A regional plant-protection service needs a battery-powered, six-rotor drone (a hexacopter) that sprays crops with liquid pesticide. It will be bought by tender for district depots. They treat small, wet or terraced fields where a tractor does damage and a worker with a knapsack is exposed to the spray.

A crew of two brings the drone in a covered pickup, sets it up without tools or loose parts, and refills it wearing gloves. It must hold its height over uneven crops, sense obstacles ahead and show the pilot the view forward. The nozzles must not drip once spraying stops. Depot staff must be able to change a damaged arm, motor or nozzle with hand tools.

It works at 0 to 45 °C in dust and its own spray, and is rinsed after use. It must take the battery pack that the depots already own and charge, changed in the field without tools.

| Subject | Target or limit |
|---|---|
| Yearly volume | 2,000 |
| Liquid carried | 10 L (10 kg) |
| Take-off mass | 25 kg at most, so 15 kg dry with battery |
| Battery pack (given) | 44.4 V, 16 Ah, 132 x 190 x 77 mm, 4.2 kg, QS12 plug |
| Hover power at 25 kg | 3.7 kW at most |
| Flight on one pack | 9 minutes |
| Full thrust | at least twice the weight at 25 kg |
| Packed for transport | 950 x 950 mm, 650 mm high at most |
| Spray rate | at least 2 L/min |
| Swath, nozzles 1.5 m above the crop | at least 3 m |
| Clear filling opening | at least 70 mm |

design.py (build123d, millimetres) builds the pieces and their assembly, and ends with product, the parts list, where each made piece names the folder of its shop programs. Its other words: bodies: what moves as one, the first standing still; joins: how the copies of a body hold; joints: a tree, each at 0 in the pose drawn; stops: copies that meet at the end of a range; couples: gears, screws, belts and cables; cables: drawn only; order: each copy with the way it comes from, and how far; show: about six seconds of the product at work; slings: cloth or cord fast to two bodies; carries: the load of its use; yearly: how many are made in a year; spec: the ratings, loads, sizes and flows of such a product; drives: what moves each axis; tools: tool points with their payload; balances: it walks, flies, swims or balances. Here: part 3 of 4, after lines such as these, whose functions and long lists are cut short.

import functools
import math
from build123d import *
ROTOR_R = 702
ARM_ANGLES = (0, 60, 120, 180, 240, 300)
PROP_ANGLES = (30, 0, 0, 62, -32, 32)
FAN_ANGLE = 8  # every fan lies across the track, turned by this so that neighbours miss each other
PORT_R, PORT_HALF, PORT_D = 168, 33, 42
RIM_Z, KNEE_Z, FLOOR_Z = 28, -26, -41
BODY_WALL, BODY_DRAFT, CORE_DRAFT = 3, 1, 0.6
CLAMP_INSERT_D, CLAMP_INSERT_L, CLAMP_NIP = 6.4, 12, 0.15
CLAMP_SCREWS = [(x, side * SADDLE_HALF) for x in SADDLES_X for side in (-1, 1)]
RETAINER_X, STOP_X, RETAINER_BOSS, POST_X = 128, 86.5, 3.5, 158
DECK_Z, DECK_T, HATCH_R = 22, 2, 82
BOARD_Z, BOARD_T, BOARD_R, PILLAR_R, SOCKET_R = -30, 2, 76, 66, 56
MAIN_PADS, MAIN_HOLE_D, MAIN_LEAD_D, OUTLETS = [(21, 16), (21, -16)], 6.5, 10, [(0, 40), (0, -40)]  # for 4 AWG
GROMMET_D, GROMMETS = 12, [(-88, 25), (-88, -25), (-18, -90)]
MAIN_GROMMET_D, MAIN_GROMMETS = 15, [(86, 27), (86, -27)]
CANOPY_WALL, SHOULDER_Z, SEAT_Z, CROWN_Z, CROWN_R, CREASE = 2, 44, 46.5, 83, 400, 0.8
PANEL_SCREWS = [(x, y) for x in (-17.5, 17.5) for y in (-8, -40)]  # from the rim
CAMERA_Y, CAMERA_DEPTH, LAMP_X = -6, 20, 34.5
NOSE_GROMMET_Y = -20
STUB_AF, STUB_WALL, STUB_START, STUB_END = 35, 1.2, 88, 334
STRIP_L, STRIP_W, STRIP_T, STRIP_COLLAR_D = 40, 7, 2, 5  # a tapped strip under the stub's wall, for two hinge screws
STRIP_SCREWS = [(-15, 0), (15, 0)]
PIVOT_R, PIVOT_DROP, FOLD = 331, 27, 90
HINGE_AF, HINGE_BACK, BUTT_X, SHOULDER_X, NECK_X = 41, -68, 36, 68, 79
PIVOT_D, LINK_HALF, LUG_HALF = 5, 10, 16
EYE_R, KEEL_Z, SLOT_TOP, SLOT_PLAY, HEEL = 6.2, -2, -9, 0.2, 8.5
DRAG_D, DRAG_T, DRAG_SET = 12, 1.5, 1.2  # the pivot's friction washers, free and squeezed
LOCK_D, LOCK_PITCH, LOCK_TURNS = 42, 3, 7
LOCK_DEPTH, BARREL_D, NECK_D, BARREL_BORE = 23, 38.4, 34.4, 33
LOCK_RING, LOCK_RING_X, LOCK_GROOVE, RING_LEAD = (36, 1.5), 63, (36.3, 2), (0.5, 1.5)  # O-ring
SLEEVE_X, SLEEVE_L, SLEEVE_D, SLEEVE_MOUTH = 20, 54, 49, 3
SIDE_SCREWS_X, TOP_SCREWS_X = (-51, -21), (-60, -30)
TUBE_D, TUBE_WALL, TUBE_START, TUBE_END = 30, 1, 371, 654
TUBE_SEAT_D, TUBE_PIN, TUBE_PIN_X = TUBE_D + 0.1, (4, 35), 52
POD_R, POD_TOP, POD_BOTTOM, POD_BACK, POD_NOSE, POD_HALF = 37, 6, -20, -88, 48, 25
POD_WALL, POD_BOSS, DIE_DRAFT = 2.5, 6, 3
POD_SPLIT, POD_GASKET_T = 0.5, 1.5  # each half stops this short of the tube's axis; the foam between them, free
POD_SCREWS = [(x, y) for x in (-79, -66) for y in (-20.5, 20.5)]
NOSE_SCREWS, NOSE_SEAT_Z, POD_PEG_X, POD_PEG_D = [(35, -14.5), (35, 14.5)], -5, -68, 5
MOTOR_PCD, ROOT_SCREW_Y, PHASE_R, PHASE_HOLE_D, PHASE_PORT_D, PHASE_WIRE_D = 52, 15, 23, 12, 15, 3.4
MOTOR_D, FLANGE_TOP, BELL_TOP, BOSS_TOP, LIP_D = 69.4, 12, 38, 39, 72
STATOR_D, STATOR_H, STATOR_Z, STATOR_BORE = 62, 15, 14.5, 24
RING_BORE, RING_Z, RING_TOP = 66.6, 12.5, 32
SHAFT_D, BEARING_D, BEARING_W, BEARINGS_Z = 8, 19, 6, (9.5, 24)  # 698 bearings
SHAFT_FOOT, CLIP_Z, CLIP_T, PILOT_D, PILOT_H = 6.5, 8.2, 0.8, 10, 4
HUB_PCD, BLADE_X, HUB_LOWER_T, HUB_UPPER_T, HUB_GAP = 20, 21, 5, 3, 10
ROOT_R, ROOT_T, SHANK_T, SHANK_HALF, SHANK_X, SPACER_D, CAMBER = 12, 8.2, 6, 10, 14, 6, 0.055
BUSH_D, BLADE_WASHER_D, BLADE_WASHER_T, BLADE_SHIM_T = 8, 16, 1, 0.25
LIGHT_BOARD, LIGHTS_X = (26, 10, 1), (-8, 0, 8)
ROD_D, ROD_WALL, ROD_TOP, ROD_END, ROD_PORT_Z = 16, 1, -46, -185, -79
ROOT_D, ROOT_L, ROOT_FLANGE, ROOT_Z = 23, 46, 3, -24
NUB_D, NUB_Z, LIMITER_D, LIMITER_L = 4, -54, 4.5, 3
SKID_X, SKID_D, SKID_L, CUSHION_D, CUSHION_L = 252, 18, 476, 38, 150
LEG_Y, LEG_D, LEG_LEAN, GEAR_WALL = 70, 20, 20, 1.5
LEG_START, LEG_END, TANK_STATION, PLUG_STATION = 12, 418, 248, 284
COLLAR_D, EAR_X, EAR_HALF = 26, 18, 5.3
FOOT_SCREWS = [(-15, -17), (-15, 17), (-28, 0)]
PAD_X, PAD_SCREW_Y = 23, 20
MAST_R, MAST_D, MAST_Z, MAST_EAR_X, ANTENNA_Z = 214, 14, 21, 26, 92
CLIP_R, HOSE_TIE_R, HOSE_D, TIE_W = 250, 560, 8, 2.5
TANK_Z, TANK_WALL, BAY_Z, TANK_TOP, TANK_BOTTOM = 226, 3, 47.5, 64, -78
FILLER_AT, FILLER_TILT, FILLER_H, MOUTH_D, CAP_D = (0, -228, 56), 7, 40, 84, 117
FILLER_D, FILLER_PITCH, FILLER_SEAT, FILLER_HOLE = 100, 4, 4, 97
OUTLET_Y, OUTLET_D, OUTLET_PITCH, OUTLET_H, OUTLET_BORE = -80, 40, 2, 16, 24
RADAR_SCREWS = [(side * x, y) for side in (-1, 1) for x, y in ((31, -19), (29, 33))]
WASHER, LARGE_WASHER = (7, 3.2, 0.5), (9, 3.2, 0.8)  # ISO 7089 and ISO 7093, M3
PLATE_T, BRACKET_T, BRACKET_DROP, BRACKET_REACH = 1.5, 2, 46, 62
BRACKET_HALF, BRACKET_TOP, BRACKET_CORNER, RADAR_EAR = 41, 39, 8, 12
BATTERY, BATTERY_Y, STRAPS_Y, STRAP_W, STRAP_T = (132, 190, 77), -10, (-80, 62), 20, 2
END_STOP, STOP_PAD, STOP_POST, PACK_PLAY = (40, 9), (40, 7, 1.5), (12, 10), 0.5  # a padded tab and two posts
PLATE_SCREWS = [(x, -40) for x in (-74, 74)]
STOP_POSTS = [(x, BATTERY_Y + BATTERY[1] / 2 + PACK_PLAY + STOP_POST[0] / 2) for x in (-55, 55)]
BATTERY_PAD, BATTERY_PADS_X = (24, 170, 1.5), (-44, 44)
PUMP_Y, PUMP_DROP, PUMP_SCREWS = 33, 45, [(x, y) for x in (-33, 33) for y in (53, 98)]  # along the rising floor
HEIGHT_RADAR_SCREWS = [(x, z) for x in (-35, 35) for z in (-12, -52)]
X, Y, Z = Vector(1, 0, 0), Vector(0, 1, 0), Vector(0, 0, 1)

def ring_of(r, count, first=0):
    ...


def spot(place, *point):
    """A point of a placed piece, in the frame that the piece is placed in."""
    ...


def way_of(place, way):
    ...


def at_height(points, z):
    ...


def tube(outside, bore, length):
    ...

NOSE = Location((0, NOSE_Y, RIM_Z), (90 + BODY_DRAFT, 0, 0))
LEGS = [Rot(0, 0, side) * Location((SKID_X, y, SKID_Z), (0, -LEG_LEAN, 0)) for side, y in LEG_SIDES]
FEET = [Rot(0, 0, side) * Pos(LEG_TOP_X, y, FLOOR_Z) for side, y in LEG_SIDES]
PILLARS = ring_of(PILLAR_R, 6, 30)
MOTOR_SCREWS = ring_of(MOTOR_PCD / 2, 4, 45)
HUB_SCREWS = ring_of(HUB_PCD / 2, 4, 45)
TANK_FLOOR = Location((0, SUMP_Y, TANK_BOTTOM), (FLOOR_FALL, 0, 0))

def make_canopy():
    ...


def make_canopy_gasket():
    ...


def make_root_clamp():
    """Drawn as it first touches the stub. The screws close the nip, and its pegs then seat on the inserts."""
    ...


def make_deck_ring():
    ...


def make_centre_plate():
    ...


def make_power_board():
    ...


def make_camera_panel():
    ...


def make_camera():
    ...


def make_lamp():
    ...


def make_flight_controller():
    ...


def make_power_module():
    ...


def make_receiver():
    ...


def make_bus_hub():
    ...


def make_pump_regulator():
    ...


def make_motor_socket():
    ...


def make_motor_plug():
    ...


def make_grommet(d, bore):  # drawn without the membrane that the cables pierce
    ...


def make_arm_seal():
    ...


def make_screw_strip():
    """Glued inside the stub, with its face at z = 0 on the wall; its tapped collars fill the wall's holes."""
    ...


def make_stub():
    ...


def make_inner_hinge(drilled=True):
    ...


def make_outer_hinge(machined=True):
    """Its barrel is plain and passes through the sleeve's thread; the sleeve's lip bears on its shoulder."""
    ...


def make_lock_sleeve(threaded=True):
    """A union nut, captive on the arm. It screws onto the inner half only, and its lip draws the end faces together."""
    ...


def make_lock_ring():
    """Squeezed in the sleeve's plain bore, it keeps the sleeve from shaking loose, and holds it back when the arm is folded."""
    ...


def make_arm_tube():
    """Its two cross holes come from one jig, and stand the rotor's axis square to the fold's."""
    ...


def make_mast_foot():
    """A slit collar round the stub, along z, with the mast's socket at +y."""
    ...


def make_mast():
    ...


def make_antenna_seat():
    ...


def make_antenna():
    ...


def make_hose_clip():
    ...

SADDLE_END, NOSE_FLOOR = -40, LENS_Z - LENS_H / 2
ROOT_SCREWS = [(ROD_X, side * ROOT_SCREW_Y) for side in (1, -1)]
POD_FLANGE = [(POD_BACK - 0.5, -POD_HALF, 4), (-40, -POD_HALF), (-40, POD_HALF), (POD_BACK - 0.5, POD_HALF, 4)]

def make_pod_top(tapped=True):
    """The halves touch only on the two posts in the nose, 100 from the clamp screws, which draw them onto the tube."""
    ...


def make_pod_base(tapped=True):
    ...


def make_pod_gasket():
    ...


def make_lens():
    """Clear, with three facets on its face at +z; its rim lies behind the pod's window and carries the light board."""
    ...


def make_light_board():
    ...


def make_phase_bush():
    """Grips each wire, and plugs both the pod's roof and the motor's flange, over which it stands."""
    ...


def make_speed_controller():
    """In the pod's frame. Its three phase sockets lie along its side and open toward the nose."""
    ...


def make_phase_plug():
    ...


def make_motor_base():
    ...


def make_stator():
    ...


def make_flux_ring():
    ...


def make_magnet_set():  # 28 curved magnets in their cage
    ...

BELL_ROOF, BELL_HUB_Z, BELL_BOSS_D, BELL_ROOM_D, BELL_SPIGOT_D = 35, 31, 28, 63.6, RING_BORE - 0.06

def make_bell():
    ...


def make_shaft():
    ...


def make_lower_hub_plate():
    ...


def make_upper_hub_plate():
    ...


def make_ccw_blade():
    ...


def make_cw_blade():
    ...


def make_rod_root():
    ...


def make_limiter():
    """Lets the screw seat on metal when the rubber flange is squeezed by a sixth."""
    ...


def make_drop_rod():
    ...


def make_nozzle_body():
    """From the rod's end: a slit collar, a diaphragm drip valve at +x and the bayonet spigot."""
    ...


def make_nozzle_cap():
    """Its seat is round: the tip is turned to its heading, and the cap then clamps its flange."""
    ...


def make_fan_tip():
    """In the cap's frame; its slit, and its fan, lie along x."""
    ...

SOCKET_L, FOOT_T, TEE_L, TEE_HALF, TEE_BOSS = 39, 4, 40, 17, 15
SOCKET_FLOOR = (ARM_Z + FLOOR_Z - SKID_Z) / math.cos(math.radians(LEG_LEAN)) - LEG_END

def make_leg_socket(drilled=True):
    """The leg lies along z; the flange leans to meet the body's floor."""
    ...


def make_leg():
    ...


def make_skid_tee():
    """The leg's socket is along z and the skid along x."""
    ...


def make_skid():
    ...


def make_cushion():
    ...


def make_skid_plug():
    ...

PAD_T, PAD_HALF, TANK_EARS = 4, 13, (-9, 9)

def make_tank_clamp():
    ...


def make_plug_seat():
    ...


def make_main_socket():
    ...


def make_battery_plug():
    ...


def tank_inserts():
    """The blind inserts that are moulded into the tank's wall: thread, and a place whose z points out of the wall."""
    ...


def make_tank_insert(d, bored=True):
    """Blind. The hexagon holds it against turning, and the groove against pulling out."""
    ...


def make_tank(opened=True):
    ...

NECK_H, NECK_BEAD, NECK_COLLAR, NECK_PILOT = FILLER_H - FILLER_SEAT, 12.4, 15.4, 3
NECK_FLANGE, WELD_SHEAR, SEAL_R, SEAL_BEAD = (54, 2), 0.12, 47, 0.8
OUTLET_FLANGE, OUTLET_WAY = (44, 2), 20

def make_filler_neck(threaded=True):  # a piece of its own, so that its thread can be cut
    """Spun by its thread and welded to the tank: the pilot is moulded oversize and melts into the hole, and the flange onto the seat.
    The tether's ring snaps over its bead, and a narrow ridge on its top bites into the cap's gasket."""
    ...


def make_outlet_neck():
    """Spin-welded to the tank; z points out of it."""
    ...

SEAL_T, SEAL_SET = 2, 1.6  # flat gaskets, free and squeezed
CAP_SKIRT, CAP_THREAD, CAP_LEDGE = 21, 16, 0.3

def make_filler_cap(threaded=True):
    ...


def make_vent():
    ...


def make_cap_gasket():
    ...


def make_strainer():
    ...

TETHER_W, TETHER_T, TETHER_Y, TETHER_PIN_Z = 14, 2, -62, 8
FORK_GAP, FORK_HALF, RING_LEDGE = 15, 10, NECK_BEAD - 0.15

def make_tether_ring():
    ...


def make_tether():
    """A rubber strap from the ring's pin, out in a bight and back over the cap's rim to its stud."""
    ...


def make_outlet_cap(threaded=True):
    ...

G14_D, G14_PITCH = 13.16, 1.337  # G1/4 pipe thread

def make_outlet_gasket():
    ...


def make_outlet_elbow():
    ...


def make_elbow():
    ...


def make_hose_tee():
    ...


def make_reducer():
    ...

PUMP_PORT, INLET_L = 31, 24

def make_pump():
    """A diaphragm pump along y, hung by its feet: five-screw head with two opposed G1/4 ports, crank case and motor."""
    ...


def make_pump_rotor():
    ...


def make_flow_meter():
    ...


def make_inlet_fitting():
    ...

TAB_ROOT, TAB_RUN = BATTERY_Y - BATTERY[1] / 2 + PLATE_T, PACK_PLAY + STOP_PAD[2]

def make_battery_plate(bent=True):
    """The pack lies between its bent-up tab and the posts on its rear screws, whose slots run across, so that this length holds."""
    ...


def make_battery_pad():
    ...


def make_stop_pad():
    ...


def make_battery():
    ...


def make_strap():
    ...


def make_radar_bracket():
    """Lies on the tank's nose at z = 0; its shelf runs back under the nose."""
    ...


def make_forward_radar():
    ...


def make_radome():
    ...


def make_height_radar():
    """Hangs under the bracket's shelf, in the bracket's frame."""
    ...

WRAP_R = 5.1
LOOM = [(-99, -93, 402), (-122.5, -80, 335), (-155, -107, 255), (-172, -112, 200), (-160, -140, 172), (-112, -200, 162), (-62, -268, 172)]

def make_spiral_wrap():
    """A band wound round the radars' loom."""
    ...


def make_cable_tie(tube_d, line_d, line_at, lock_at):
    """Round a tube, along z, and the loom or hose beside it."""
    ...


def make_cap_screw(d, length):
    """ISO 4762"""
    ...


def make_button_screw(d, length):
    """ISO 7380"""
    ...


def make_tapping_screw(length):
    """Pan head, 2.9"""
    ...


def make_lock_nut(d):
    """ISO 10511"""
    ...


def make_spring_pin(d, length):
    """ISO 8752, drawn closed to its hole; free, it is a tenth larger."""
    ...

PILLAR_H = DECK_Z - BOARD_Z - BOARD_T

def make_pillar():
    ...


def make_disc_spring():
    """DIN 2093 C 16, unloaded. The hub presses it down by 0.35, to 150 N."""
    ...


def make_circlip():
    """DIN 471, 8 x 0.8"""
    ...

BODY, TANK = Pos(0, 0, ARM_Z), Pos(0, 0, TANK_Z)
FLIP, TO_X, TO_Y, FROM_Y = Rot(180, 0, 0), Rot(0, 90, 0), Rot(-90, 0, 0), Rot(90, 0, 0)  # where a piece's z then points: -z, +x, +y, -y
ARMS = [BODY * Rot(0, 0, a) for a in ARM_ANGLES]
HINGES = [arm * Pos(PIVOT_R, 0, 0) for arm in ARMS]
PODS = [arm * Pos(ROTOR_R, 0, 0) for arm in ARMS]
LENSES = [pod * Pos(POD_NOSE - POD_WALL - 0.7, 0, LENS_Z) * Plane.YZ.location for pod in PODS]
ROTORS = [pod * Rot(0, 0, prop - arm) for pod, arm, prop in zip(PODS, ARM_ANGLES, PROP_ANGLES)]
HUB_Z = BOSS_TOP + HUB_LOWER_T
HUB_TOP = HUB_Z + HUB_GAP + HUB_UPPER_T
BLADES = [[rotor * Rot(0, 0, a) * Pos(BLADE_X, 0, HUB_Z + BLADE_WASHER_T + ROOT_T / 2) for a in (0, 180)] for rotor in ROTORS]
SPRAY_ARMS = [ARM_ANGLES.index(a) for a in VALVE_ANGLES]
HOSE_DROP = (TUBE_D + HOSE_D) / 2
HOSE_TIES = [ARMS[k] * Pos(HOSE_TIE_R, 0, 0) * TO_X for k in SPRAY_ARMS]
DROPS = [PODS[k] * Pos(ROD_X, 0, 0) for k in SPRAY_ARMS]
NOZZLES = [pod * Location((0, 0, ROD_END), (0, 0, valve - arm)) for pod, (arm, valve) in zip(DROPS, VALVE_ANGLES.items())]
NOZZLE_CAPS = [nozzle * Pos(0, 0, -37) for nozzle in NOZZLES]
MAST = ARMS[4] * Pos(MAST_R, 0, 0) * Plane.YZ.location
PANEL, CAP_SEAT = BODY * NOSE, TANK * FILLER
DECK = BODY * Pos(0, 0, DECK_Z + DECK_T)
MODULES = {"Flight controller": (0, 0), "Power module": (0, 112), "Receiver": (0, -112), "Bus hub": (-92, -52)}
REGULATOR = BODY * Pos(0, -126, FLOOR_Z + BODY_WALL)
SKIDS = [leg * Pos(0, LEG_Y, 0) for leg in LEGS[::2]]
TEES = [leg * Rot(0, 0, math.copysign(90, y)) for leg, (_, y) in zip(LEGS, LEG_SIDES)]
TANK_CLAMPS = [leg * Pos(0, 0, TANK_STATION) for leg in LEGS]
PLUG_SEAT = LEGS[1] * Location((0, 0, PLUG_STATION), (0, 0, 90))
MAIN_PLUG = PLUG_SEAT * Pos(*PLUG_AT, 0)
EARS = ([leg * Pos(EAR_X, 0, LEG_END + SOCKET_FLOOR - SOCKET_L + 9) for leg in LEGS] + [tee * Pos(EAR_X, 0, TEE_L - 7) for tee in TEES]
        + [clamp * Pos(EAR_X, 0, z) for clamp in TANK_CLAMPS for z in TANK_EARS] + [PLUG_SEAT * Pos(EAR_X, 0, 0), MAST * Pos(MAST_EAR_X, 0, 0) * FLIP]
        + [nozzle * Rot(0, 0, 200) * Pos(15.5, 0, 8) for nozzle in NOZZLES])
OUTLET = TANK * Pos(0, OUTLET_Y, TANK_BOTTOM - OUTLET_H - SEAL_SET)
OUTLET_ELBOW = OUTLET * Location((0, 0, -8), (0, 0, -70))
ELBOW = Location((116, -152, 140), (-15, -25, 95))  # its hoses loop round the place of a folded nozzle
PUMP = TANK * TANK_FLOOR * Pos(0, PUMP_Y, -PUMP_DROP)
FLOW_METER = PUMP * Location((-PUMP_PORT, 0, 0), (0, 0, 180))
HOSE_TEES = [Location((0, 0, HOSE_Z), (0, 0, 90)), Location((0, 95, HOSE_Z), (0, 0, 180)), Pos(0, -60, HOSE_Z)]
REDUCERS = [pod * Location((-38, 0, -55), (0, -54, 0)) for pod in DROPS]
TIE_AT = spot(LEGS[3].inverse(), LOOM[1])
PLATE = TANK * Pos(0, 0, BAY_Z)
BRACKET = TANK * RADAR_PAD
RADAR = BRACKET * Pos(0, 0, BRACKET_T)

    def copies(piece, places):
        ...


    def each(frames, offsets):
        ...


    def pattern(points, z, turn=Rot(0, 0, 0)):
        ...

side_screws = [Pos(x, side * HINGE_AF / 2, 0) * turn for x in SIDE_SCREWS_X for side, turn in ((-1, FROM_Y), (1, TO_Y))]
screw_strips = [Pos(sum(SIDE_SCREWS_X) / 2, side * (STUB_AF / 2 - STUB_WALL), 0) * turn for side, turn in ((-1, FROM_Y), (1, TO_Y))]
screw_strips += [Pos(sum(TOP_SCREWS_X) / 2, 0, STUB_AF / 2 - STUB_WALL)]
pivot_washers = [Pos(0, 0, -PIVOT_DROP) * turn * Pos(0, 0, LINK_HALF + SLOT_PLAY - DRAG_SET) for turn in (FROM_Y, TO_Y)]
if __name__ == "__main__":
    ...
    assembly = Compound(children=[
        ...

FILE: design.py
        *copies(make_grommet(GROMMET_D, 8), each([BODY], [*pattern(GROMMETS, FLOOR_Z), NOSE * Pos(0, NOSE_GROMMET_Y, 0) * FLIP])),  # Grommet
        *copies(make_grommet(MAIN_GROMMET_D, MAIN_LEAD_D), each([BODY], pattern(MAIN_GROMMETS, FLOOR_Z))),  # Main grommet
        BODY * make_canopy(),  # Canopy-1
        BODY * Pos(0, 0, RIM_Z) * make_canopy_gasket(),  # Canopy gasket-1
        *copies(make_button_screw(3, 8), each(ARMS, [Pos(POST_X, 0, SEAT_Z)])),  # Canopy screw
        *copies(make_root_clamp(), ARMS),  # Root clamp
        *copies(make_button_screw(4, 35), each(ARMS, pattern(CLAMP_SCREWS, DECK_Z + DECK_T))),  # Clamp screw
        *copies(make_tapping_screw(13), each(ARMS, [Pos(x, 0, DECK_Z + RETAINER_BOSS) for x in (STOP_X, RETAINER_X)])),  # Retaining screw
        BODY * Pos(0, 0, DECK_Z) * make_deck_ring(),  # Deck ring-1
        BODY * Pos(0, 0, DECK_Z) * make_centre_plate(),  # Centre plate-1
        *copies(make_button_screw(3, 10), each([DECK], pattern(PILLARS, 0))),  # Deck screw
        BODY * Pos(0, 0, BOARD_Z) * make_power_board(),  # Power board-1
        *copies(make_pillar(), each([BODY], pattern(PILLARS, BOARD_Z + BOARD_T))),  # Pillar
        *copies(make_motor_socket(), each(ARMS, [Pos(SOCKET_R, 0, BOARD_Z + BOARD_T)])),  # Motor socket
        *copies(make_motor_plug(), each(ARMS, [Pos(SOCKET_R, 0, BOARD_Z + BOARD_T + 8)])),  # Motor plug
        DECK * Pos(MODULES["Flight controller"]) * make_flight_controller(),  # Flight controller-1
        DECK * Pos(MODULES["Power module"]) * make_power_module(),  # Power module-1
        DECK * Pos(MODULES["Receiver"]) * make_receiver(),  # Receiver-1
        DECK * Pos(MODULES["Bus hub"]) * make_bus_hub(),  # Bus hub-1
        REGULATOR * make_pump_regulator(),  # Pump regulator-1
        PANEL * make_camera_panel(),  # Camera panel-1
        *copies(make_tapping_screw(9.5), each([PANEL], pattern(PANEL_SCREWS, -BODY_WALL, FLIP))),  # Panel screw
        PANEL * Pos(0, CAMERA_Y, CAMERA_DEPTH - 3) * make_camera(),  # Camera-1
        *copies(make_lamp(), [PANEL * Pos(x, CAMERA_Y, CAMERA_DEPTH - 3) for x in (-LAMP_X, LAMP_X)]),  # Lamp

        *copies(make_arm_seal(), each(ARMS, [Pos(PORT_R - 0.6, 0, 0) * TO_X])),  # Arm seal
        *copies(make_stub(), each(ARMS, [Pos(STUB_START, 0, 0)])),  # Stub
        *copies(make_screw_strip(), each(HINGES, screw_strips)),  # Screw strip
        *copies(make_inner_hinge(), HINGES),  # Inner hinge
        *copies(make_button_screw(3, 6), each(HINGES, side_screws + [Pos(x, 0, HINGE_AF / 2 + 0.05) for x in TOP_SCREWS_X])),  # Hinge screw
        *copies(make_cap_screw(PIVOT_D, 40), each(HINGES, [Pos(0, LUG_HALF, -PIVOT_DROP) * TO_Y])),  # Pivot bolt
        *copies(make_lock_nut(PIVOT_D), each(HINGES, [Pos(0, -LUG_HALF, -PIVOT_DROP) * FROM_Y])),  # Pivot nut
        *copies(make_outer_hinge(), HINGES),  # Outer hinge
        *copies(tube(DRAG_D, PIVOT_D + 0.3, DRAG_T), each(HINGES, pivot_washers)),  # Friction washer
        *copies(make_lock_ring(), each(HINGES, [Pos(LOCK_RING_X, 0, 0) * TO_X])),  # Lock ring
        *copies(make_lock_sleeve(), each(HINGES, [Pos(SLEEVE_X, 0, 0) * TO_X])),  # Lock sleeve
        *copies(make_arm_tube(), each(ARMS, [Pos(TUBE_START, 0, 0) * TO_X])),  # Arm tube
        *copies(make_spring_pin(*TUBE_PIN), each(HINGES, [Pos(TUBE_PIN_X, -TUBE_PIN[1] / 2, 0) * TO_Y])),  # Tube pin
        *copies(make_hose_clip(), [ARMS[k] * Pos(CLIP_R, 0, 0) * Plane.YZ.location for k in SPRAY_ARMS]),  # Hose clip
        MAST * make_mast_foot(),  # Mast foot-1
        MAST * Pos(0, MAST_Z, 0) * TO_Y * make_mast(),  # Mast-1
        MAST * Pos(0, ANTENNA_Z, 0) * TO_Y * make_antenna_seat(),  # Antenna seat-1
        MAST * Pos(0, ANTENNA_Z, 0) * TO_Y * make_antenna(),  # Antenna-1

        *copies(make_pod_top(), PODS),  # Pod top
        *copies(make_pod_base(), PODS),  # Pod base
        *copies(make_pod_gasket(), each(PODS, [Pos(0, 0, -POD_SPLIT)])),  # Pod gasket
        *copies(make_cap_screw(3, 12), each(PODS, pattern(POD_SCREWS, -POD_BOSS, FLIP))),  # Pod screw
        *copies(make_cap_screw(3, 16), each(PODS, pattern(NOSE_SCREWS, NOSE_FLOOR - POD_WALL, FLIP))),  # Nose screw
        *copies(make_button_screw(4, 8), each(PODS, pattern(MOTOR_SCREWS, POD_TOP - POD_WALL, FLIP))),  # Motor screw
        *copies(make_speed_controller(), PODS),  # Speed controller
        *copies(make_phase_plug(), PODS),  # Phase plug
        *copies(make_phase_bush(), each(PODS, [Pos(0, PHASE_R, POD_TOP)])),  # Phase bush
        *copies(make_lens(), LENSES),  # Lens
        *copies(make_light_board(), each(LENSES, [Pos(0, 0, -1.5 - LIGHT_BOARD[2])])),  # Light board
        *copies(make_motor_base(), PODS),  # Motor base

        *copies(make_stator(), each(PODS, [Pos(0, 0, STATOR_Z)])),  # Stator
        *copies(tube(BEARING_D, 12, BEARING_W), each(PODS, [Pos(0, 0, z) for z in BEARINGS_Z])),  # Bearing outer ring
        *copies(tube(11.5, SHAFT_D, BEARING_W), each(ROTORS, [Pos(0, 0, z) for z in BEARINGS_Z])),  # Bearing inner ring
        *copies(make_shaft(), ROTORS),  # Shaft
        *copies(tube(11, SHAFT_D + 0.1, 0.5), each(ROTORS, [Pos(0, 0, CLIP_Z + CLIP_T)])),  # Shim
        *copies(make_circlip(), each(ROTORS, [Pos(0, 0, CLIP_Z)])),  # Shaft clip
        *copies(tube(11, SHAFT_D + 0.1, 1), each(ROTORS, [Pos(0, 0, BELL_HUB_Z - 1)])),  # Rotor spacer
        *copies(make_bell(), ROTORS),  # Bell
        *copies(make_flux_ring(), each(ROTORS, [Pos(0, 0, RING_Z)])),  # Flux ring
        *copies(make_magnet_set(), each(ROTORS, [Pos(0, 0, STATOR_Z)])),  # Magnet set
        *copies(make_lower_hub_plate(), each(ROTORS, [Pos(0, 0, BOSS_TOP)])),  # Lower hub plate
        *copies(make_upper_hub_plate(), each(ROTORS, [Pos(0, 0, HUB_Z + HUB_GAP)])),  # Upper hub plate
        *copies(tube(SPACER_D, 3.2, HUB_GAP), each(ROTORS, pattern(HUB_SCREWS, HUB_Z))),  # Hub spacer
        *copies(make_cap_screw(3, 25), each(ROTORS, pattern(HUB_SCREWS, HUB_TOP))),  # Hub screw
        *copies(make_button_screw(4, 18), each(ROTORS, pattern(ring_of(BLADE_X, 2), HUB_TOP))),  # Blade bolt
        *copies(tube(BUSH_D, 4.1, HUB_GAP), each(ROTORS, pattern(ring_of(BLADE_X, 2), HUB_Z))),  # Blade bush
        *copies(tube(BLADE_WASHER_D, 8.4, BLADE_WASHER_T), each(ROTORS, pattern(ring_of(BLADE_X, 2), HUB_Z))),  # Blade washer
        *copies(tube(BLADE_WASHER_D, 8.2, BLADE_SHIM_T), each(sum(BLADES, []), [Pos(0, 0, ROOT_T / 2)])),  # Blade shim
        *copies(make_disc_spring(), each(sum(BLADES, []), [Pos(0, 0, ROOT_T / 2 + BLADE_SHIM_T)])),  # Disc spring
        *copies(make_ccw_blade(), sum(BLADES[0::2], [])),  # CCW blade
        *copies(make_cw_blade(), sum(BLADES[1::2], [])),  # CW blade

        *copies(make_rod_root(), each(DROPS, [Pos(0, 0, ROOT_Z)])),  # Rod root
        *copies(make_limiter(), each(DROPS, pattern(ring_of(ROOT_SCREW_Y, 2, 90), ROOT_Z))),  # Limiter
        *copies(make_button_screw(3, 8), each(DROPS, pattern(ring_of(ROOT_SCREW_Y, 2, 90), ROOT_Z - LIMITER_L, FLIP))),  # Root screw
        *copies(make_drop_rod(), each(DROPS, [Pos(0, 0, ROD_END)])),  # Drop rod
        *copies(make_nozzle_body(), NOZZLES),  # Nozzle body
        *copies(make_nozzle_cap(), NOZZLE_CAPS),  # Nozzle cap
        *copies(make_fan_tip(), [Location(cap.position, (0, 0, FAN_ANGLE)) for cap in NOZZLE_CAPS]),  # Fan tip
        *copies(make_reducer(), REDUCERS),  # Hose union
        *copies(make_cable_tie(TUBE_D, HOSE_D, (HOSE_DROP, 0), (HOSE_DROP + 6.4, 0)), HOSE_TIES),  # Hose tie

        *copies(make_leg_socket(), each(LEGS, [Pos(0, 0, LEG_END + SOCKET_FLOOR)])),  # Leg socket
        *copies(make_cap_screw(3, 10), each(each([BODY], FEET), [Pos(x, y, 0.01 * abs(y) - FOOT_T) * FLIP for x, y in FOOT_SCREWS])),  # Foot screw
        *copies(make_leg(), each(LEGS, [Pos(0, 0, LEG_START)])),  # Leg
        *copies(make_skid_tee(), TEES),  # Skid tee
        *copies(make_skid(), SKIDS),  # Skid
        *copies(make_button_screw(3, 35), each(LEGS, [Pos(TEE_BOSS, 0, 0) * TO_X])),  # Skid bolt
        *copies(make_lock_nut(3), each(LEGS, [Pos(-TEE_BOSS, 0, 0) * TO_X * FLIP])),  # Skid nut
        *copies(make_cushion(), each(SKIDS, [turn * Pos(0, 0, SKID_L / 2 - CUSHION_L) for turn in (FROM_Y, TO_Y)])),  # Cushion
        *copies(make_skid_plug(), each(SKIDS, [turn * Pos(0, 0, SKID_L / 2) for turn in (FROM_Y, TO_Y)])),  # Skid plug
        *copies(make_tank_clamp(), TANK_CLAMPS),  # Tank clamp
        *copies(make_button_screw(4, 12), each(TANK_CLAMPS, [Pos(PAD_T - PAD_X, side * PAD_SCREW_Y, 0) * TO_X for side in (-1, 1)])),  # Tank screw
        PLUG_SEAT * make_plug_seat(),  # Plug seat-1
        MAIN_PLUG * make_main_socket(),  # Main socket-1
        MAIN_PLUG * make_battery_plug(),  # Battery plug-1
        *copies(make_cap_screw(3, 16), each(EARS, [Pos(0, -EAR_HALF, 0) * FROM_Y])),  # Ear screw
        *copies(make_lock_nut(3), each(EARS, [Pos(0, EAR_HALF, 0) * TO_Y])),  # Ear nut

        TANK * make_tank(),  # Tank-1
        CAP_SEAT * Pos(0, 0, FILLER_SEAT) * make_filler_neck(),  # Filler neck-1
        TANK * Pos(0, OUTLET_Y, TANK_BOTTOM) * FLIP * make_outlet_neck(),  # Outlet neck-1
        *copies(make_tank_insert(4), [TANK * place for size, place in tank_inserts() if size == 4]),  # Large tank insert
        *copies(make_tank_insert(3), [TANK * place for size, place in tank_inserts() if size == 3]),  # Small tank insert
        CAP_SEAT * Pos(0, 0, FILLER_H + SEAL_SET) * make_filler_cap(),  # Filler cap-1
        CAP_SEAT * Pos(0, 0, FILLER_H + SEAL_SET - SEAL_T) * make_cap_gasket(),  # Cap gasket-1
        CAP_SEAT * Pos(0, 0, FILLER_H - SEAL_BEAD) * make_strainer(),  # Strainer-1
        CAP_SEAT * Pos(0, 0, FILLER_SEAT) * make_tether_ring(),  # Tether ring-1
        CAP_SEAT * Pos(0, 0, FILLER_SEAT) * make_tether(),  # Tether-1
        CAP_SEAT * Pos(-FORK_GAP / 2, TETHER_Y, FILLER_SEAT + TETHER_PIN_Z) * TO_X * tube(SPACER_D, 3.2, FORK_GAP),  # Tether spacer-1
        CAP_SEAT * Pos(0, 0, FILLER_H + SEAL_SET + 7.5) * make_vent(),  # Vent-1
        CAP_SEAT * Pos(FORK_HALF, TETHER_Y, FILLER_SEAT + TETHER_PIN_Z) * TO_X * make_cap_screw(3, 25),  # Tether bolt-1
        CAP_SEAT * Pos(-FORK_HALF, TETHER_Y, FILLER_SEAT + TETHER_PIN_Z) * TO_X * FLIP * make_lock_nut(3),  # Tether nut-1
        OUTLET * make_outlet_cap(),  # Outlet cap-1
        OUTLET * make_outlet_gasket(),  # Outlet gasket-1
        OUTLET_ELBOW * make_outlet_elbow(),  # Outlet elbow-1
        Pos(LOOM[0]) * make_spiral_wrap(),  # Spiral wrap-1
        LEGS[3] * Pos(0, 0, TIE_AT.Z) * make_cable_tie(LEG_D, 2 * WRAP_R + 0.9, (TIE_AT.X, TIE_AT.Y), (0, -LEG_D / 2 - 2.4)),  # Cable tie-1
        ELBOW * make_elbow(),  # Hose elbow-1
        *copies(make_hose_tee(), HOSE_TEES),  # Hose tee
        PUMP * make_pump(),  # Pump-1
        PUMP * make_pump_rotor(),  # Pump rotor-1
        *copies(tube(*LARGE_WASHER), each([TANK * TANK_FLOOR], pattern(PUMP_SCREWS, -2.5, FLIP))),  # Pump washer
        *copies(make_button_screw(3, 8), each([TANK * TANK_FLOOR], pattern(PUMP_SCREWS, -2.5 - LARGE_WASHER[2], FLIP))),  # Pump screw
        FLOW_METER * make_flow_meter(),  # Flow meter-1
        PUMP * Pos(PUMP_PORT, 0, 0) * make_inlet_fitting(),  # Inlet fitting-1
        PLATE * make_battery_plate(),  # Battery plate-1
        *copies(tube(*LARGE_WASHER), each([PLATE], pattern(PLATE_SCREWS, PLATE_T))),  # Plate washer
        *copies(make_button_screw(3, 8), each([PLATE], pattern(PLATE_SCREWS, PLATE_T + LARGE_WASHER[2]))),  # Plate screw
        *copies(tube(STOP_POST[0], 3.2, STOP_POST[1]), each([PLATE], pattern(STOP_POSTS, PLATE_T))),  # Stop post
        *copies(make_button_screw(3, 18), each([PLATE], pattern(STOP_POSTS, PLATE_T + STOP_POST[1]))),  # Post screw
        *copies(make_battery_pad(), [PLATE * Pos(x, BATTERY_Y, PLATE_T) for x in BATTERY_PADS_X]),  # Battery pad
        PLATE * Pos(0, TAB_ROOT - TAB_RUN - PLATE_T, PLATE_T + END_STOP[1] - STOP_PAD[1] / 2) * TO_Y * make_stop_pad(),  # Stop pad-1
        PLATE * Pos(0, BATTERY_Y, PLATE_T + BATTERY_PAD[2]) * make_battery(),  # Battery-1
        *copies(make_strap(), [PLATE * Pos(0, y, PLATE_T) for y in STRAPS_Y]),  # Strap
        BRACKET * make_radar_bracket(),  # Radar bracket-1
        RADAR * make_forward_radar(),  # Forward radar-1
        RADAR * Pos(0, 0, 19) * make_radome(),  # Radome-1
        *copies(tube(*WASHER), each([RADAR], pattern(RADAR_SCREWS, RADAR_EAR))),  # Radar washer
        *copies(make_button_screw(3, 20), each([RADAR], pattern(RADAR_SCREWS, RADAR_EAR + WASHER[2]))),  # Radar screw
        BRACKET * make_height_radar(),  # Height radar-1
        *copies(make_button_screw(3, 8), [BRACKET * Pos(x, -BRACKET_DROP, z) * TO_Y for x, z in HEIGHT_RADAR_SCREWS]),  # Shelf screw
    ])


# ---------------------------------------------------------------- pieces

def made(name, material, finish, **more):
    return {name: {"folder": name.lower().replace(" ", "_"), "material": material, "finish": finish, **more}}


def unit(name, sold_as, material, finish, grams, **more):
    return {name: {"bought": sold_as, "material": material, "finish": finish, "grams": grams, **more}}


def standard(sold_as, *names, material="stainless steel 304", finish="stainless steel"):
    return {name: {"bought": sold_as, "material": material, "finish": finish} for name in names}


def thread(male, d, pitch, start, end):
    return {"male": male, "d": d, "pitch": pitch, "from": list(Vector(start)), "to": list(Vector(end))}


def tapped(d, mouths, way, depth):
    return [thread(False, d, {3: 0.5, 4: 0.7}[d], at, Vector(at) + way * depth) for at in mouths]


NYLON, ALLOY = "PA6-GF30", "aluminium 6061-T6"
CARBON = "carbon fibre"  # wrapped, with an outermost ply of glass; drilled edges are sealed with resin
BLACK, CHARCOAL, MILKY, ANODISED = "#1d2025 plastic", "#2b2f35 plastic", "#dcdcd6 plastic", "black anodised"
MOTOR_KIT = "frameless brushless outrunner motor 6215, 24 slots and 28 magnets, 180 KV, 44.4 V 2260 W"
FORWARD_RADAR, PUMP_UNIT = "obstacle radar 24 GHz, 12 V 2 W, CAN", "brushless diaphragm pump with motor, 12 V 60 W, 5 L/min, 5 bar"
PORT_STUD = [thread(True, G14_D, G14_PITCH, (0, 0, 0), (-8, 0, 0))]
CABLE_TIE, WIDE_WASHER = "cable tie 2.5 x 160, nylon, 80 N", "large washer ISO7093 M3, 9 x 0.8, stainless"

pieces = {
    **made("Body", NYLON, BLACK), **made("Canopy", "ASA", "#b80f2e plastic"),
    **made("Canopy gasket", "foam", "black rubber"),  # soft closed-cell EPDM, 30 kPa at a quarter's squeeze
    **made("Root clamp", NYLON, BLACK), **made("Camera panel", "ASA", BLACK), **made("Arm seal", "rubber EPDM", "black rubber"),
    **made("Deck ring", "phenolic laminate", CHARCOAL), **made("Centre plate", "phenolic laminate", CHARCOAL),
    **made("Power board", "FR4", "black"), **made("Light board", "FR4", "white"),
    **made("Stub", CARBON, "black"), **made("Arm tube", CARBON, "black"),
    **made("Screw strip", "stainless steel 303", "stainless steel",
           threads=tapped(3, at_height(STRIP_SCREWS, STUB_WALL), -Z, STUB_WALL + STRIP_T)),
    **made("Inner hinge", NYLON, BLACK, threads=[thread(True, LOCK_D, LOCK_PITCH, (SLEEVE_X, 0, 0), (BUTT_X, 0, 0))]),
    **made("Outer hinge", NYLON, BLACK),
    **made("Lock sleeve", NYLON, CHARCOAL, threads=[thread(False, LOCK_D, LOCK_PITCH, (0, 0, SLEEVE_MOUTH), (0, 0, LOCK_DEPTH))]),
    **made("Hose clip", "rubber EPDM", "black rubber"),
    **made("Mast foot", NYLON, BLACK), **made("Mast", ALLOY, ANODISED), **made("Antenna seat", NYLON, BLACK),
    **made("Pod top", "aluminium A380", "#1d2025 paint",
           threads=tapped(3, at_height(POD_SCREWS, POD_SPLIT), Z, POD_BOSS - POD_SPLIT) + tapped(3, at_height(NOSE_SCREWS, NOSE_SEAT_Z), Z, 8)),
    **made("Pod base", "aluminium A380", "#1d2025 paint", threads=tapped(3, at_height(ROOT_SCREWS, ROOT_Z), Z, 6.5)),
    **made("Pod gasket", "foam", "black rubber"),  # closed-cell EPDM
    **made("Lens", "PC", "clear"),
    **made("Motor base", ALLOY, ANODISED, threads=tapped(4, at_height(MOTOR_SCREWS, POD_TOP), Z, 6)),
    **made("Bell", ALLOY, ANODISED, threads=tapped(3, at_height(HUB_SCREWS, BOSS_TOP), -Z, 6)),
    **made("Flux ring", "mild steel S235", "#16181c paint"), **made("Shaft", "stainless steel 303", "stainless steel"),
    **made("Lower hub plate", ALLOY, ANODISED, threads=tapped(4, ring_of(BLADE_X, 2), Z, HUB_LOWER_T)), **made("Upper hub plate", ALLOY, ANODISED),
    **made("CCW blade", NYLON, "#3a3c40 plastic"), **made("CW blade", NYLON, "#3a3c40 plastic"),
    **made("Rod root", "silicone", "#2b2f35 rubber"), **made("Drop rod", ALLOY, ANODISED),
    **made("Leg socket", NYLON, BLACK), **made("Leg", ALLOY, ANODISED), **made("Skid tee", NYLON, BLACK), **made("Skid", ALLOY, ANODISED),
    **made("Cushion", "foam", "#3a3b3e rubber"), **made("Skid plug", "TPE", "black rubber"), **made("Tank clamp", NYLON, BLACK),
    **made("Plug seat", NYLON, BLACK),
    **made("Tank", "HDPE", MILKY),
    **made("Filler neck", "HDPE", MILKY, threads=[thread(True, FILLER_D, FILLER_PITCH, (0, 0, NECK_COLLAR), (0, 0, NECK_H - SEAL_BEAD))]),
    **made("Outlet neck", "HDPE", MILKY, threads=[thread(True, OUTLET_D, OUTLET_PITCH, (0, 0, OUTLET_FLANGE[1]), (0, 0, OUTLET_H))]),
    **made("Filler cap", "PP", BLACK, threads=[thread(False, FILLER_D, FILLER_PITCH, (0, 0, -CAP_THREAD), (0, 0, 0))]),
    **made("Outlet cap", "PP", MILKY,
           threads=[thread(False, OUTLET_D, OUTLET_PITCH, (0, 0, 14), (0, 0, 0)), thread(False, G14_D, G14_PITCH, (0, 0, -8), (0, 0, 0))]),
    **made("Cap gasket", "silicone", "white rubber"), **made("Outlet gasket", "silicone", "white rubber"),
    **made("Tether ring", "PP", BLACK), **made("Tether", "rubber EPDM", "#3a3b3e rubber"),
    **made("Battery plate", "aluminium 5052-H32", ANODISED), **made("Radar bracket", "aluminium 5052-H32", ANODISED),
    **made("Battery pad", "rubber EPDM", "black rubber"), **made("Stop pad", "rubber EPDM", "black rubber"),

    **unit("Stator", MOTOR_KIT, "copper on silicon steel", "copper", 205),
    **unit("Magnet set", MOTOR_KIT, "neodymium", "nickel", 38),
    **unit("Speed controller", "FOC speed controller 80 A, 44.4 V, potted, 70 x 31 x 17, with phase sockets and a 5 V lamp output",
           "epoxy", BLACK, 72),
    **unit("Phase plug", "bullet plugs 3.5 mm, three in one sleeve, 60 A", "brass", BLACK, 3),
    **unit("Battery", "lithium polymer battery 12S 44.4 V 16 Ah 25C, with protection board, fuse and thermistor", "lithium cells", "#55595e plastic",
           4200),
    **unit("Strap", "hook-and-loop strap 20 x 520", "fabric", "black fabric", 9, flexible=True),
    **unit("Main socket", "anti-spark connector QS12, socket, 250 A, 500 A peak", "PA6", "#c8323c plastic", 45),
    **unit("Battery plug", "anti-spark connector QS12, plug, 250 A, 500 A peak", "PA6", "#c8323c plastic", 45),
    **unit("Motor socket", "connector XT60, board socket, 60 A", "PA6", "yellow plastic", 4),
    **unit("Motor plug", "connector XT60, cable plug, 60 A", "PA6", "yellow plastic", 4),
    **unit("Flight controller", "flight controller with IMU, barometer, GNSS port and flow pulse input, 5 V 4 W", "aluminium",
           "dark grey paint", 87),
    **unit("Power module", "power module 44.4 V to 5 V 3 A and 12 V 3 A, fused", "aluminium", ANODISED, 40),
    **unit("Receiver", "radio and video receiver 2.4 GHz, 12 V 3 W", "ABS", BLACK, 20), **unit("Bus hub", "CAN bus hub, 12 V", "ABS", BLACK, 25),
    **unit("Pump regulator", "pump regulator 15-60 V to 12 V 6 A", "ABS", BLACK, 72),
    **unit("Camera", "FPV camera 19 mm, 12 V 1 W", "ABS", "black plastic", 12),
    **unit("Lamp", "LED spot lamp 19 mm, 12 V 1 W", "PC", "white plastic", 6),
    **unit("Antenna", "GNSS antenna with compass, 5 V 0.5 W", "ABS", "#d5dbde plastic", 45),
    **unit("Forward radar", FORWARD_RADAR, "PC", BLACK, 115), **unit("Radome", FORWARD_RADAR, "PC", "#7b8288 plastic", 8),
    **unit("Height radar", "terrain radar 24 GHz, 12 V 2 W, CAN", "PC", BLACK, 120,
           threads=tapped(3, [(x, -BRACKET_DROP - BRACKET_T, z) for x, z in HEIGHT_RADAR_SCREWS], -Y, 8)),
    **unit("Pump", PUMP_UNIT, "PP", CHARCOAL, 280,
           threads=[thread(False, G14_D, G14_PITCH, X * side * PUMP_PORT, X * side * (PUMP_PORT - 9)) for side in (-1, 1)]),
    **unit("Pump rotor", PUMP_UNIT, "stainless steel", "steel", 80),
    **unit("Flow meter", "turbine flow meter 0.3-6 L/min, 5 V, G1/4 inlet with O-ring, 8 mm push-in outlet", "acetal", BLACK, 45,
           threads=PORT_STUD),
    **unit("Inlet fitting", "push-in fitting G1/4 with O-ring, 12 mm tube, acetal, 10 bar", "acetal", BLACK, 8, threads=PORT_STUD),
    **unit("Nozzle body", "spray nozzle body with diaphragm drip valve, 6 mm push-in inlet and 16 mm rod clamp", "acetal", CHARCOAL, 34),
    **unit("Nozzle cap", "bayonet nozzle cap with gasket and round seat", "acetal", "#0c9a78 plastic", 6),
    **unit("Fan tip", "flat fan spray tip 110-015, flange 15", "acetal", "#0c9a78 plastic", 1.5),
    **unit("Hose union", "push-in union 8 to 6 mm tube, 10 bar", "acetal", BLACK, 6),
    **unit("Hose tee", "push-in tee, 8 mm tube, 10 bar", "acetal", BLACK, 10),
    **unit("Hose elbow", "push-in elbow, 12 mm tube, 10 bar", "acetal", CHARCOAL, 15),
    **unit("Outlet elbow", "push-in elbow G1/4 with O-ring, 12 mm tube, acetal, 10 bar", "acetal", BLACK, 16,
           threads=[thread(True, G14_D, G14_PITCH, (0, 0, 0), (0, 0, 7))]),
    **unit("Strainer", "tank filler strainer 84 mm", "PP", "white plastic", 16),
    **unit("Vent", "snap-in breather valve with O-ring, for a 4.5 mm hole", "PP", BLACK, 1),
    **unit("Limiter", "flanged compression limiter M3, 4.5 x 3", "stainless steel", "stainless steel", 0.25),
    **unit("Spiral wrap", "spiral cable wrap 10 mm", "LDPE", "white plastic", 8, flexible=True),
    **unit("Cable tie", CABLE_TIE, "PA6", BLACK, 0.4, flexible=True),
    **unit("Hose tie", CABLE_TIE, "PA6", BLACK, 0.4, flexible=True),
    **unit("Grommet", "rubber membrane grommet for a 12 mm hole, 12 x 8, 3 mm panel", "rubber", "black rubber", 1),
    **unit("Main grommet", "rubber grommet for a 15 mm hole, 15 x 10, 3 mm panel", "rubber", "black rubber", 1.2),
    **unit("Phase bush", "stepped rubber cable seal 15 and 12 mm, for three 3.4 mm wires", "rubber", "black rubber", 1.1),
    **unit("Friction washer", "polyurethane rubber washer 5.3 x 12 x 1.5, 90 Shore A", "rubber", "black rubber", 0.2),
    **unit("Tube pin", "slotted spring pin ISO 8752 4 x 35, heavy duty, stainless", "stainless spring steel", "stainless steel", 2.1),
    **unit("Clamp insert", "knurled brass heat-set insert M4, 6.4 x 12", "brass", "brass", 2, threads=tapped(4, [(0, 0, 0)], Z, CLAMP_INSERT_L)),
    **unit("Tether spacer", "aluminium round spacer M3 x 15, plain, outside 6", "aluminium", "aluminium", 0.82),
    **unit("Pillar", "male-female hexagon standoff M3 x 50 + 7, aluminium", "aluminium", ANODISED, 3.5,
           threads=[thread(True, 3, 0.5, (0, 0, 0), (0, 0, -7)), *tapped(3, [(0, 0, PILLAR_H)], -Z, 10)]),
    **unit("Hub spacer", "aluminium round spacer M3 x 10, plain, outside 6", "aluminium", "aluminium", 0.55),
    **unit("Stop post", "nylon round spacer M3 x 10, plain, outside 12", "PA6", BLACK, 1.2),
    **unit("Blade washer", "PTFE washer 8.4 x 16 x 1", "PTFE", "white plastic", 0.32),
    **unit("Blade shim", "shim washer 8.2 x 16 x 0.25", "stainless steel", "stainless steel", 0.29),
    **unit("Disc spring", "disc spring DIN 2093 C, 16 x 8.2 x 0.4, 155 N", "stainless spring steel", "stainless steel", 0.47, flexible=True),
    **unit("Blade bush", "aluminium spacer sleeve 4.1 x 8 x 10, anodised", "aluminium", "aluminium", 1),
    **unit("Shaft clip", "shaft circlip DIN 471 8 x 0.8, stainless, groove 7.6 x 0.9", "stainless spring steel", "stainless steel", 0.25,
           flexible=True),
    **unit("Pump washer", WIDE_WASHER, "stainless steel", "stainless steel", 0.35),
    **unit("Plate washer", WIDE_WASHER, "stainless steel", "stainless steel", 0.35),
    **unit("Shim", "shim ring 8 x 11 x 0.5", "stainless steel", "stainless steel", 0.17),
    **unit("Rotor spacer", "shim ring 8 x 11 x 1", "stainless steel", "stainless steel", 0.34),
    **unit("Large tank insert", "blind mould-in insert M4 x 10 for rotational moulding, grooved hexagon 11", "brass", "brass", 6.2,
           threads=tapped(4, [(0, 0, 0)], -Z, 9.2)),
    **unit("Small tank insert", "blind mould-in insert M3 x 8 for rotational moulding, grooved hexagon 7", "brass", "brass", 1.9,
           threads=tapped(3, [(0, 0, 0)], -Z, 7.2)),
    "Bearing outer ring": {"bought": "BEARING 698"}, "Bearing inner ring": {"bought": "BEARING 698"},
    # Screws in metal threads go in with medium-strength thread locker
    **standard("ORING 36x1.5", "Lock ring", material="rubber EPDM", finish="black rubber"),
    **standard("INSERT M3x6", "Board insert", "Foot insert", "Post insert", material="brass", finish="brass"),
    **standard("ISO7380 M3x6", "Hinge screw"), **standard("ISO7380 M3x8", "Canopy screw", "Root screw", "Pump screw", "Plate screw", "Shelf screw"),
    **standard("ISO7380 M3x10", "Deck screw"), **standard("ISO7380 M3x20", "Radar screw"), **standard("ISO7380 M3x35", "Skid bolt"),
    **standard("ISO7380 M4x12", "Tank screw"), **standard("ISO7380 M4x18", "Blade bolt"), **standard("ISO7380 M4x35", "Clamp screw"),
    **standard("ISO7380 M3x18", "Post screw"), **standard("ISO7380 M4x8 thread lock", "Motor screw"), **standard("ISO4762 M3x10", "Foot screw"),
    **standard("ISO4762 M3x12", "Pod screw"), **standard("ISO4762 M3x16", "Ear screw", "Nose screw"),
    **standard("ISO4762 M3x25", "Hub screw", "Tether bolt"), **standard("ISO4762 M5x40", "Pivot bolt"),
    **standard("TAPPING 2.9x13", "Retaining screw"), **standard("TAPPING 2.9x9.5", "Panel screw"),
    **standard("ISO10511 M3", "Skid nut", "Ear nut", "Tether nut"), **standard("ISO10511 M5", "Pivot nut"),
    **standard("ISO7089 M3", "Radar washer"),
}


# ---------------------------------------------------------------- bodies, joints and joins

def of(name, k=0, per=1):
    """The names of the copies that belong to the k-th arm, leg or nozzle."""
    return [f"{name}-{k * per + i + 1}" for i in range(per)]


def blades_of(k):
    return of("CW blade" if k % 2 else "CCW blade", k // 2, 2)


def paired(first, second, how, count):
    return [[f"{first}-{n + 1}", f"{second}-{n + 1}", how] for n in range(count)]


def all_to(name, count, host, how):
    return [[copy, host, how] for copy in of(name, 0, count)]


ON_ARM = {"Outer hinge": 1, "Friction washer": 2, "Lock ring": 1, "Arm tube": 1, "Tube pin": 1, "Pod top": 1, "Pod base": 1, "Pod gasket": 1,
          "Pod screw": 4, "Nose screw": 2, "Motor screw": 4, "Speed controller": 1, "Phase plug": 1, "Lens": 1, "Light board": 1,
          "Phase bush": 1, "Motor base": 1, "Stator": 1, "Bearing outer ring": 2}
ON_DROP = {"Rod root": 1, "Limiter": 2, "Root screw": 2, "Drop rod": 1, "Nozzle body": 1, "Fan tip": 1, "Nozzle cap": 1}
ON_ROTOR = {"Shaft": 1, "Bearing inner ring": 2, "Shim": 1, "Rotor spacer": 1, "Shaft clip": 1, "Bell": 1, "Flux ring": 1, "Magnet set": 1,
            "Lower hub plate": 1, "Upper hub plate": 1,
            "Hub spacer": 4, "Hub screw": 4, "Blade bolt": 2, "Blade bush": 2, "Blade washer": 2, "Blade shim": 2, "Disc spring": 2}
NOZZLE_EARS = len(EARS) - len(NOZZLES)
# A folded blade's shank stops against a hub spacer
TO_SPACER = Vector(HUB_SCREWS[0]) - X * BLADE_X
BLADE_FOLD = round(TO_SPACER.get_angle(X) - math.degrees(math.asin((SHANK_HALF + SPACER_D / 2) / TO_SPACER.length)), 1)
STOWED = [(arm + 90 - prop) % 180 for arm, prop in zip(ARM_ANGLES, PROP_ANGLES)]  # turns each hub across its arm
UNLOCKED = 360 * LOCK_TURNS
# Just past plumb the link's heel meets the roof of its slot. The friction washers, at about 2.5 N m, brake a falling arm and keep it folded
FOLD_END = round(math.degrees(math.atan2(HEEL, EYE_R) + math.asin((PIVOT_DROP - HINGE_AF / 2) / math.hypot(HEEL, EYE_R))), 1)

bodies, joints, couples, stops, drives = {"frame": ["Body-1"]}, [], [], [], []
for k, (hinge, pod) in enumerate(zip(HINGES, PODS)):
    n = k + 1
    arm, sleeve, rotor, fold = f"arm {n}", f"sleeve {n}", f"rotor {n}", f"fold {n}"
    bodies[arm] = [copy for name, per in ON_ARM.items() for copy in of(name, k, per)]
    buffer, reach = f"Pod top-{n}", ROTOR_R + POD_FLANGE[0][0]
    if k in SPRAY_ARMS:
        drop = SPRAY_ARMS.index(k)
        buffer, reach = f"Hose tie-{drop + 1}", HOSE_TIE_R - TIE_W / 2
        bodies[arm] += [copy for name, per in ON_DROP.items()
                        for copy in of(name, drop, per)] + of("Ear screw", NOZZLE_EARS + drop) + of("Ear nut", NOZZLE_EARS + drop)
        bodies[arm] += of("Hose union", drop) + of("Hose tie", drop)
    travel = reach - PIVOT_R - SLEEVE_X - SLEEVE_L
    bodies[sleeve] = of("Lock sleeve", k)
    bodies[rotor] = [copy for name, per in ON_ROTOR.items() for copy in of(name, k, per)]
    joints += [
        {"name": fold, "type": "hinge", "on": "frame", "moves": arm, "at": spot(hinge, 0, 0, -PIVOT_DROP), "axis": way_of(hinge, Y),
         "range": [0, FOLD_END], "after": {f"{sleeve}.turn": UNLOCKED, rotor: STOWED[k]}, "holds_by": [f"Lock sleeve-{n}", f"Inner hinge-{n}"]},
        # The sleeve rides on the arm, and takes its lead from the inner half's thread; off that, it slides freely along the tube
        {"name": sleeve, "type": "turn-slide", "on": arm, "moves": sleeve, "at": spot(hinge, SHOULDER_X, 0, 0), "axis": way_of(hinge, X),
         "range": [0, travel]},
        {"name": rotor, "type": "hinge", "on": arm, "moves": rotor, "at": spot(pod, 0, 0, STATOR_Z), "axis": Z}]
    couples.append({"follows": f"{sleeve}.slide", "drive": f"{sleeve}.turn", "ratio": LOCK_PITCH / 360,
                    "between": [f"Inner hinge-{n}", f"Lock sleeve-{n}"]})
    stops += [{"joint": fold, "at": end, "between": [f"Outer hinge-{n}", f"Inner hinge-{n}"]} for end in (0, FOLD_END)]
    stops += [{"joint": f"{sleeve}.slide", "at": end, "between": [f"Lock sleeve-{n}", copy]}
              for end, copy in ((0, f"Outer hinge-{n}"), (travel, buffer))]
    drives.append({"joint": rotor, "by": [f"Stator-{n}", f"Magnet set-{n}"], "rated": 1.4, "peak": 3, "speed": 5670 * 6, "brake": False})
    for side, place, copy, washer in zip("ab", BLADES[k], blades_of(k), of("Blade shim", k, 2)):
        name = f"blade {n}{side}"
        bodies[name] = [copy]
        joints.append({"name": name, "type": "hinge", "on": rotor, "moves": name, "at": place.position, "axis": Z, "range": [-BLADE_FOLD, BLADE_FOLD],
                       "holds_by": [washer, copy]})
bodies |= {"pump rotor": ["Pump rotor-1"], "cap": ["Filler cap-1", "Cap gasket-1", "Vent-1"]}
joints += [{"name": "pump", "type": "hinge", "on": "frame", "moves": "pump rotor", "at": spot(PUMP, 0, 42, 0), "axis": way_of(PUMP, Y)},
           {"name": "filler", "type": "screw", "on": "frame", "moves": "cap", "at": spot(CAP_SEAT, 0, 0, FILLER_H), "axis": way_of(CAP_SEAT, Z),
            "pitch": FILLER_PITCH,
            "range": [0, 360 * (CAP_THREAD - SEAL_SET) / FILLER_PITCH], "comes_out": True}]
drives.append({"joint": "pump", "by": ["Pump-1", "Pump rotor-1"], "rated": 0.15, "peak": 0.2, "speed": 3000 * 6, "brake": False})

# Not among the joins: the tank's inserts are moulded into its wall, which shuts them in and keys them;
# each pod's halves are pegged into its tube and screwed together round it; the straps are threaded through the battery plate;
# and the hose elbow, tees and unions are carried by their hoses
joins = [
    # The knurled inserts are melted in
    *all_to("Clamp insert", 24, "Body-1", "press"), *all_to("Board insert", 6, "Body-1", "press"), *all_to("Foot insert", 12, "Body-1", "press"),
    *paired("Post insert", "Root clamp", "press", 6), *all_to("Grommet", 4, "Body-1", "snap"), *all_to("Main grommet", 2, "Body-1", "snap"),
    *paired("Arm seal", "Stub", "press", 6),
    ["Canopy gasket-1", "Body-1", "glue"], *all_to("Motor socket", 6, "Power board-1", "solder"),
    # The cased units sit on adhesive foam pads
    ["Flight controller-1", "Centre plate-1", "glue"], ["Power module-1", "Deck ring-1", "glue"], ["Receiver-1", "Deck ring-1", "glue"],
    ["Bus hub-1", "Deck ring-1", "glue"], ["Pump regulator-1", "Body-1", "glue"], ["Camera-1", "Camera panel-1", "glue"],
    *all_to("Lamp", 2, "Camera panel-1", "glue"),

    *[[strip, f"Stub-{k + 1}", "glue"] for k in range(6) for strip in of("Screw strip", k, 3)],
    *paired("Stub", "Inner hinge", "glue", 6), *paired("Arm tube", "Outer hinge", "glue", 6), *paired("Tube pin", "Outer hinge", "press", 6),
    *[[f"Hose clip-{i + 1}", f"Stub-{k + 1}", "press"] for i, k in enumerate(SPRAY_ARMS)],
    *[[f"Hose tie-{i + 1}", f"Arm tube-{k + 1}", "tie"] for i, k in enumerate(SPRAY_ARMS)],
    ["Mast foot-1", "Stub-5", "clamp"], ["Mast-1", "Mast foot-1", "glue"], ["Antenna seat-1", "Mast-1", "glue"],
    ["Antenna-1", "Antenna seat-1", "glue"],
    *paired("Speed controller", "Pod base", "glue", 6), *paired("Lens", "Pod base", "glue", 6), *paired("Light board", "Lens", "glue", 6),
    *paired("Stator", "Motor base", "glue", 6), *paired("Shaft", "Bell", "press", 6), *paired("Flux ring", "Bell", "glue", 6),
    *paired("Magnet set", "Flux ring", "glue", 6),
    # The inner rings are a push fit, held between the spacer and the circlip
    *[[ring, f"{host}-{k + 1}", "press"] for k in range(6) for name, host in (("Bearing outer ring", "Motor base"), ("Bearing inner ring", "Shaft"))
      for ring in of(name, k, 2)],
    *paired("Shaft clip", "Shaft", "snap", 6), *paired("Phase bush", "Pod top", "press", 6), *all_to("Battery pad", 2, "Battery plate-1", "glue"),
    *paired("Drop rod", "Rod root", "press", 4), *paired("Nozzle body", "Drop rod", "clamp", 4),
    *paired("Nozzle cap", "Nozzle body", "press", 4),  # a quarter-turn bayonet
    *paired("Leg socket", "Leg", "clamp", 4), *paired("Skid tee", "Leg", "clamp", 4), *paired("Tank clamp", "Leg", "clamp", 4),
    ["Plug seat-1", "Leg-2", "clamp"],
    *[[copy, f"Skid-{k + 1}", "press"] for k in range(2) for name in ("Cushion", "Skid plug") for copy in of(name, k, 2)],
    ["Main socket-1", "Plug seat-1", "glue"], ["Stop pad-1", "Battery plate-1", "glue"],
    # Plugs hold by their sprung contacts and pull out by hand
    ["Battery plug-1", "Main socket-1", "press"], *paired("Motor plug", "Motor socket", "press", 6),
    *paired("Phase plug", "Speed controller", "press", 6),
    ["Filler neck-1", "Tank-1", "weld"], ["Outlet neck-1", "Tank-1", "weld"],
    ["Vent-1", "Filler cap-1", "snap"], ["Cap gasket-1", "Filler cap-1", "press"], ["Strainer-1", "Filler neck-1", "rests"],
    ["Tether ring-1", "Filler neck-1", "snap"],
    *all_to("Strap", 2, "Battery-1", "tie"), ["Cable tie-1", "Leg-4", "tie"],
    ["Cable tie-1", "Spiral wrap-1", "tie"],
]


# ---------------------------------------------------------------- order of assembly

def put(names, way=None, travel=40):
    names = [names] if isinstance(names, str) else names
    return {"put": names} if way is None else {"put": names, "from": way, "travel": travel}


def group(name, steps, way=None, travel=40):
    return [{"group": name, "steps": steps}, put("@" + name, way, travel)]


def tighten(ears):
    return [put(of(name, k), way_of(EARS[k], way), 18) for k in ears for name, way in (("Ear screw", -Y), ("Ear nut", Y))]


def body_steps():
    out = way_of(PANEL, Z)
    return [put("Body-1"), put(of("Clamp insert", 0, 24) + of("Board insert", 0, 6), Z, 70),
            put(of("Foot insert", 0, 12) + of("Grommet", 0, 3) + of("Main grommet", 0, 2), -Z, 20), put("Grommet-4", out, 20),
            *group("camera", [put("Camera panel-1"), put(["Camera-1", *of("Lamp", 0, 2)], -out)], out), put(of("Panel screw", 0, 4), -out, 15),
            *[put(of("Arm seal", k), way_of(arm, X), 20) for k, arm in enumerate(ARMS)]]


def gear_steps():
    steps = [put(of("Leg socket", 0, 4), -Z), put(of("Foot screw", 0, 12), -Z, 20)]
    for k, skid in enumerate(SKIDS):
        down, out, ends = way_of(skid, -Z), way_of(skid, X), [way_of(skid, -Y), way_of(skid, Y)]
        steps += [put(of("Leg", k, 2), down, 50), *([] if k else [put("Plug seat-1", down, 320)]), put(of("Tank clamp", k, 2), down, 290)]
        steps += group(f"skid {k + 1}", [
            put(of("Skid", k)), *[put(tee, way, 200) for tee, way in zip(of("Skid tee", k, 2), ends)], put(of("Skid bolt", k, 2), out),
            put(of("Skid nut", k, 2), -out),
            *[put(copy, way, 170) for name in ("Cushion", "Skid plug") for copy, way in zip(of(name, k, 2), ends)]], down, 50)
    return steps + tighten(range(NOZZLE_EARS - 1)) + [put("Main socket-1", way_of(MAIN_PLUG, Z), 20)]


def tank_steps():
    up, ahead, under = way_of(CAP_SEAT, Z), way_of(BRACKET, Z), way_of(PUMP, -Z)
    sides = [way_of(skid, X) for skid in SKIDS]
    tank = group("tank", [
        put(["Tank-1", *of("Large tank insert", 0, 8), *of("Small tank insert", 0, 16)]), put("Filler neck-1", up), put("Outlet neck-1", -Z),
        put("Outlet gasket-1", -Z), put("Outlet cap-1", -Z), put("Outlet elbow-1", -Z),
        *group("pump", [put(["Pump-1", "Pump rotor-1"]), put("Inlet fitting-1", X, 20), put("Flow meter-1", -X)], under),
        put(of("Pump washer", 0, 4), under, 70), put(of("Pump screw", 0, 4), under, 70),
        put("Battery plate-1", Z), put(of("Stop post", 0, 2) + of("Plate washer", 0, 2), Z),
        put(of("Plate screw", 0, 2) + of("Post screw", 0, 2) + of("Battery pad", 0, 2) + ["Stop pad-1"], Z),
        *group("radar shelf", [put("Radar bracket-1"), put("Height radar-1", way_of(BRACKET, -Y)),
                               put(of("Shelf screw", 0, 4), way_of(BRACKET, Y), 90)], ahead, 80),
        put(["Forward radar-1", "Radome-1"], ahead), put(of("Radar washer", 0, 4), ahead), put(of("Radar screw", 0, 4), ahead)], -Z, 360)
    filler = [put("Tether ring-1", up), put("Strainer-1", up, 60), *group("cap", [put("Filler cap-1"), put("Cap gasket-1", -up)], up),
              *group("tether", [put("Tether-1"), put("Tether spacer-1", X, 20)], up, 50), put("Vent-1", up), put("Tether bolt-1", X),
              put("Tether nut-1", -X)]
    return tank + [put(of("Tank screw", k, 4), way, 50) for k, way in enumerate(sides)] + filler
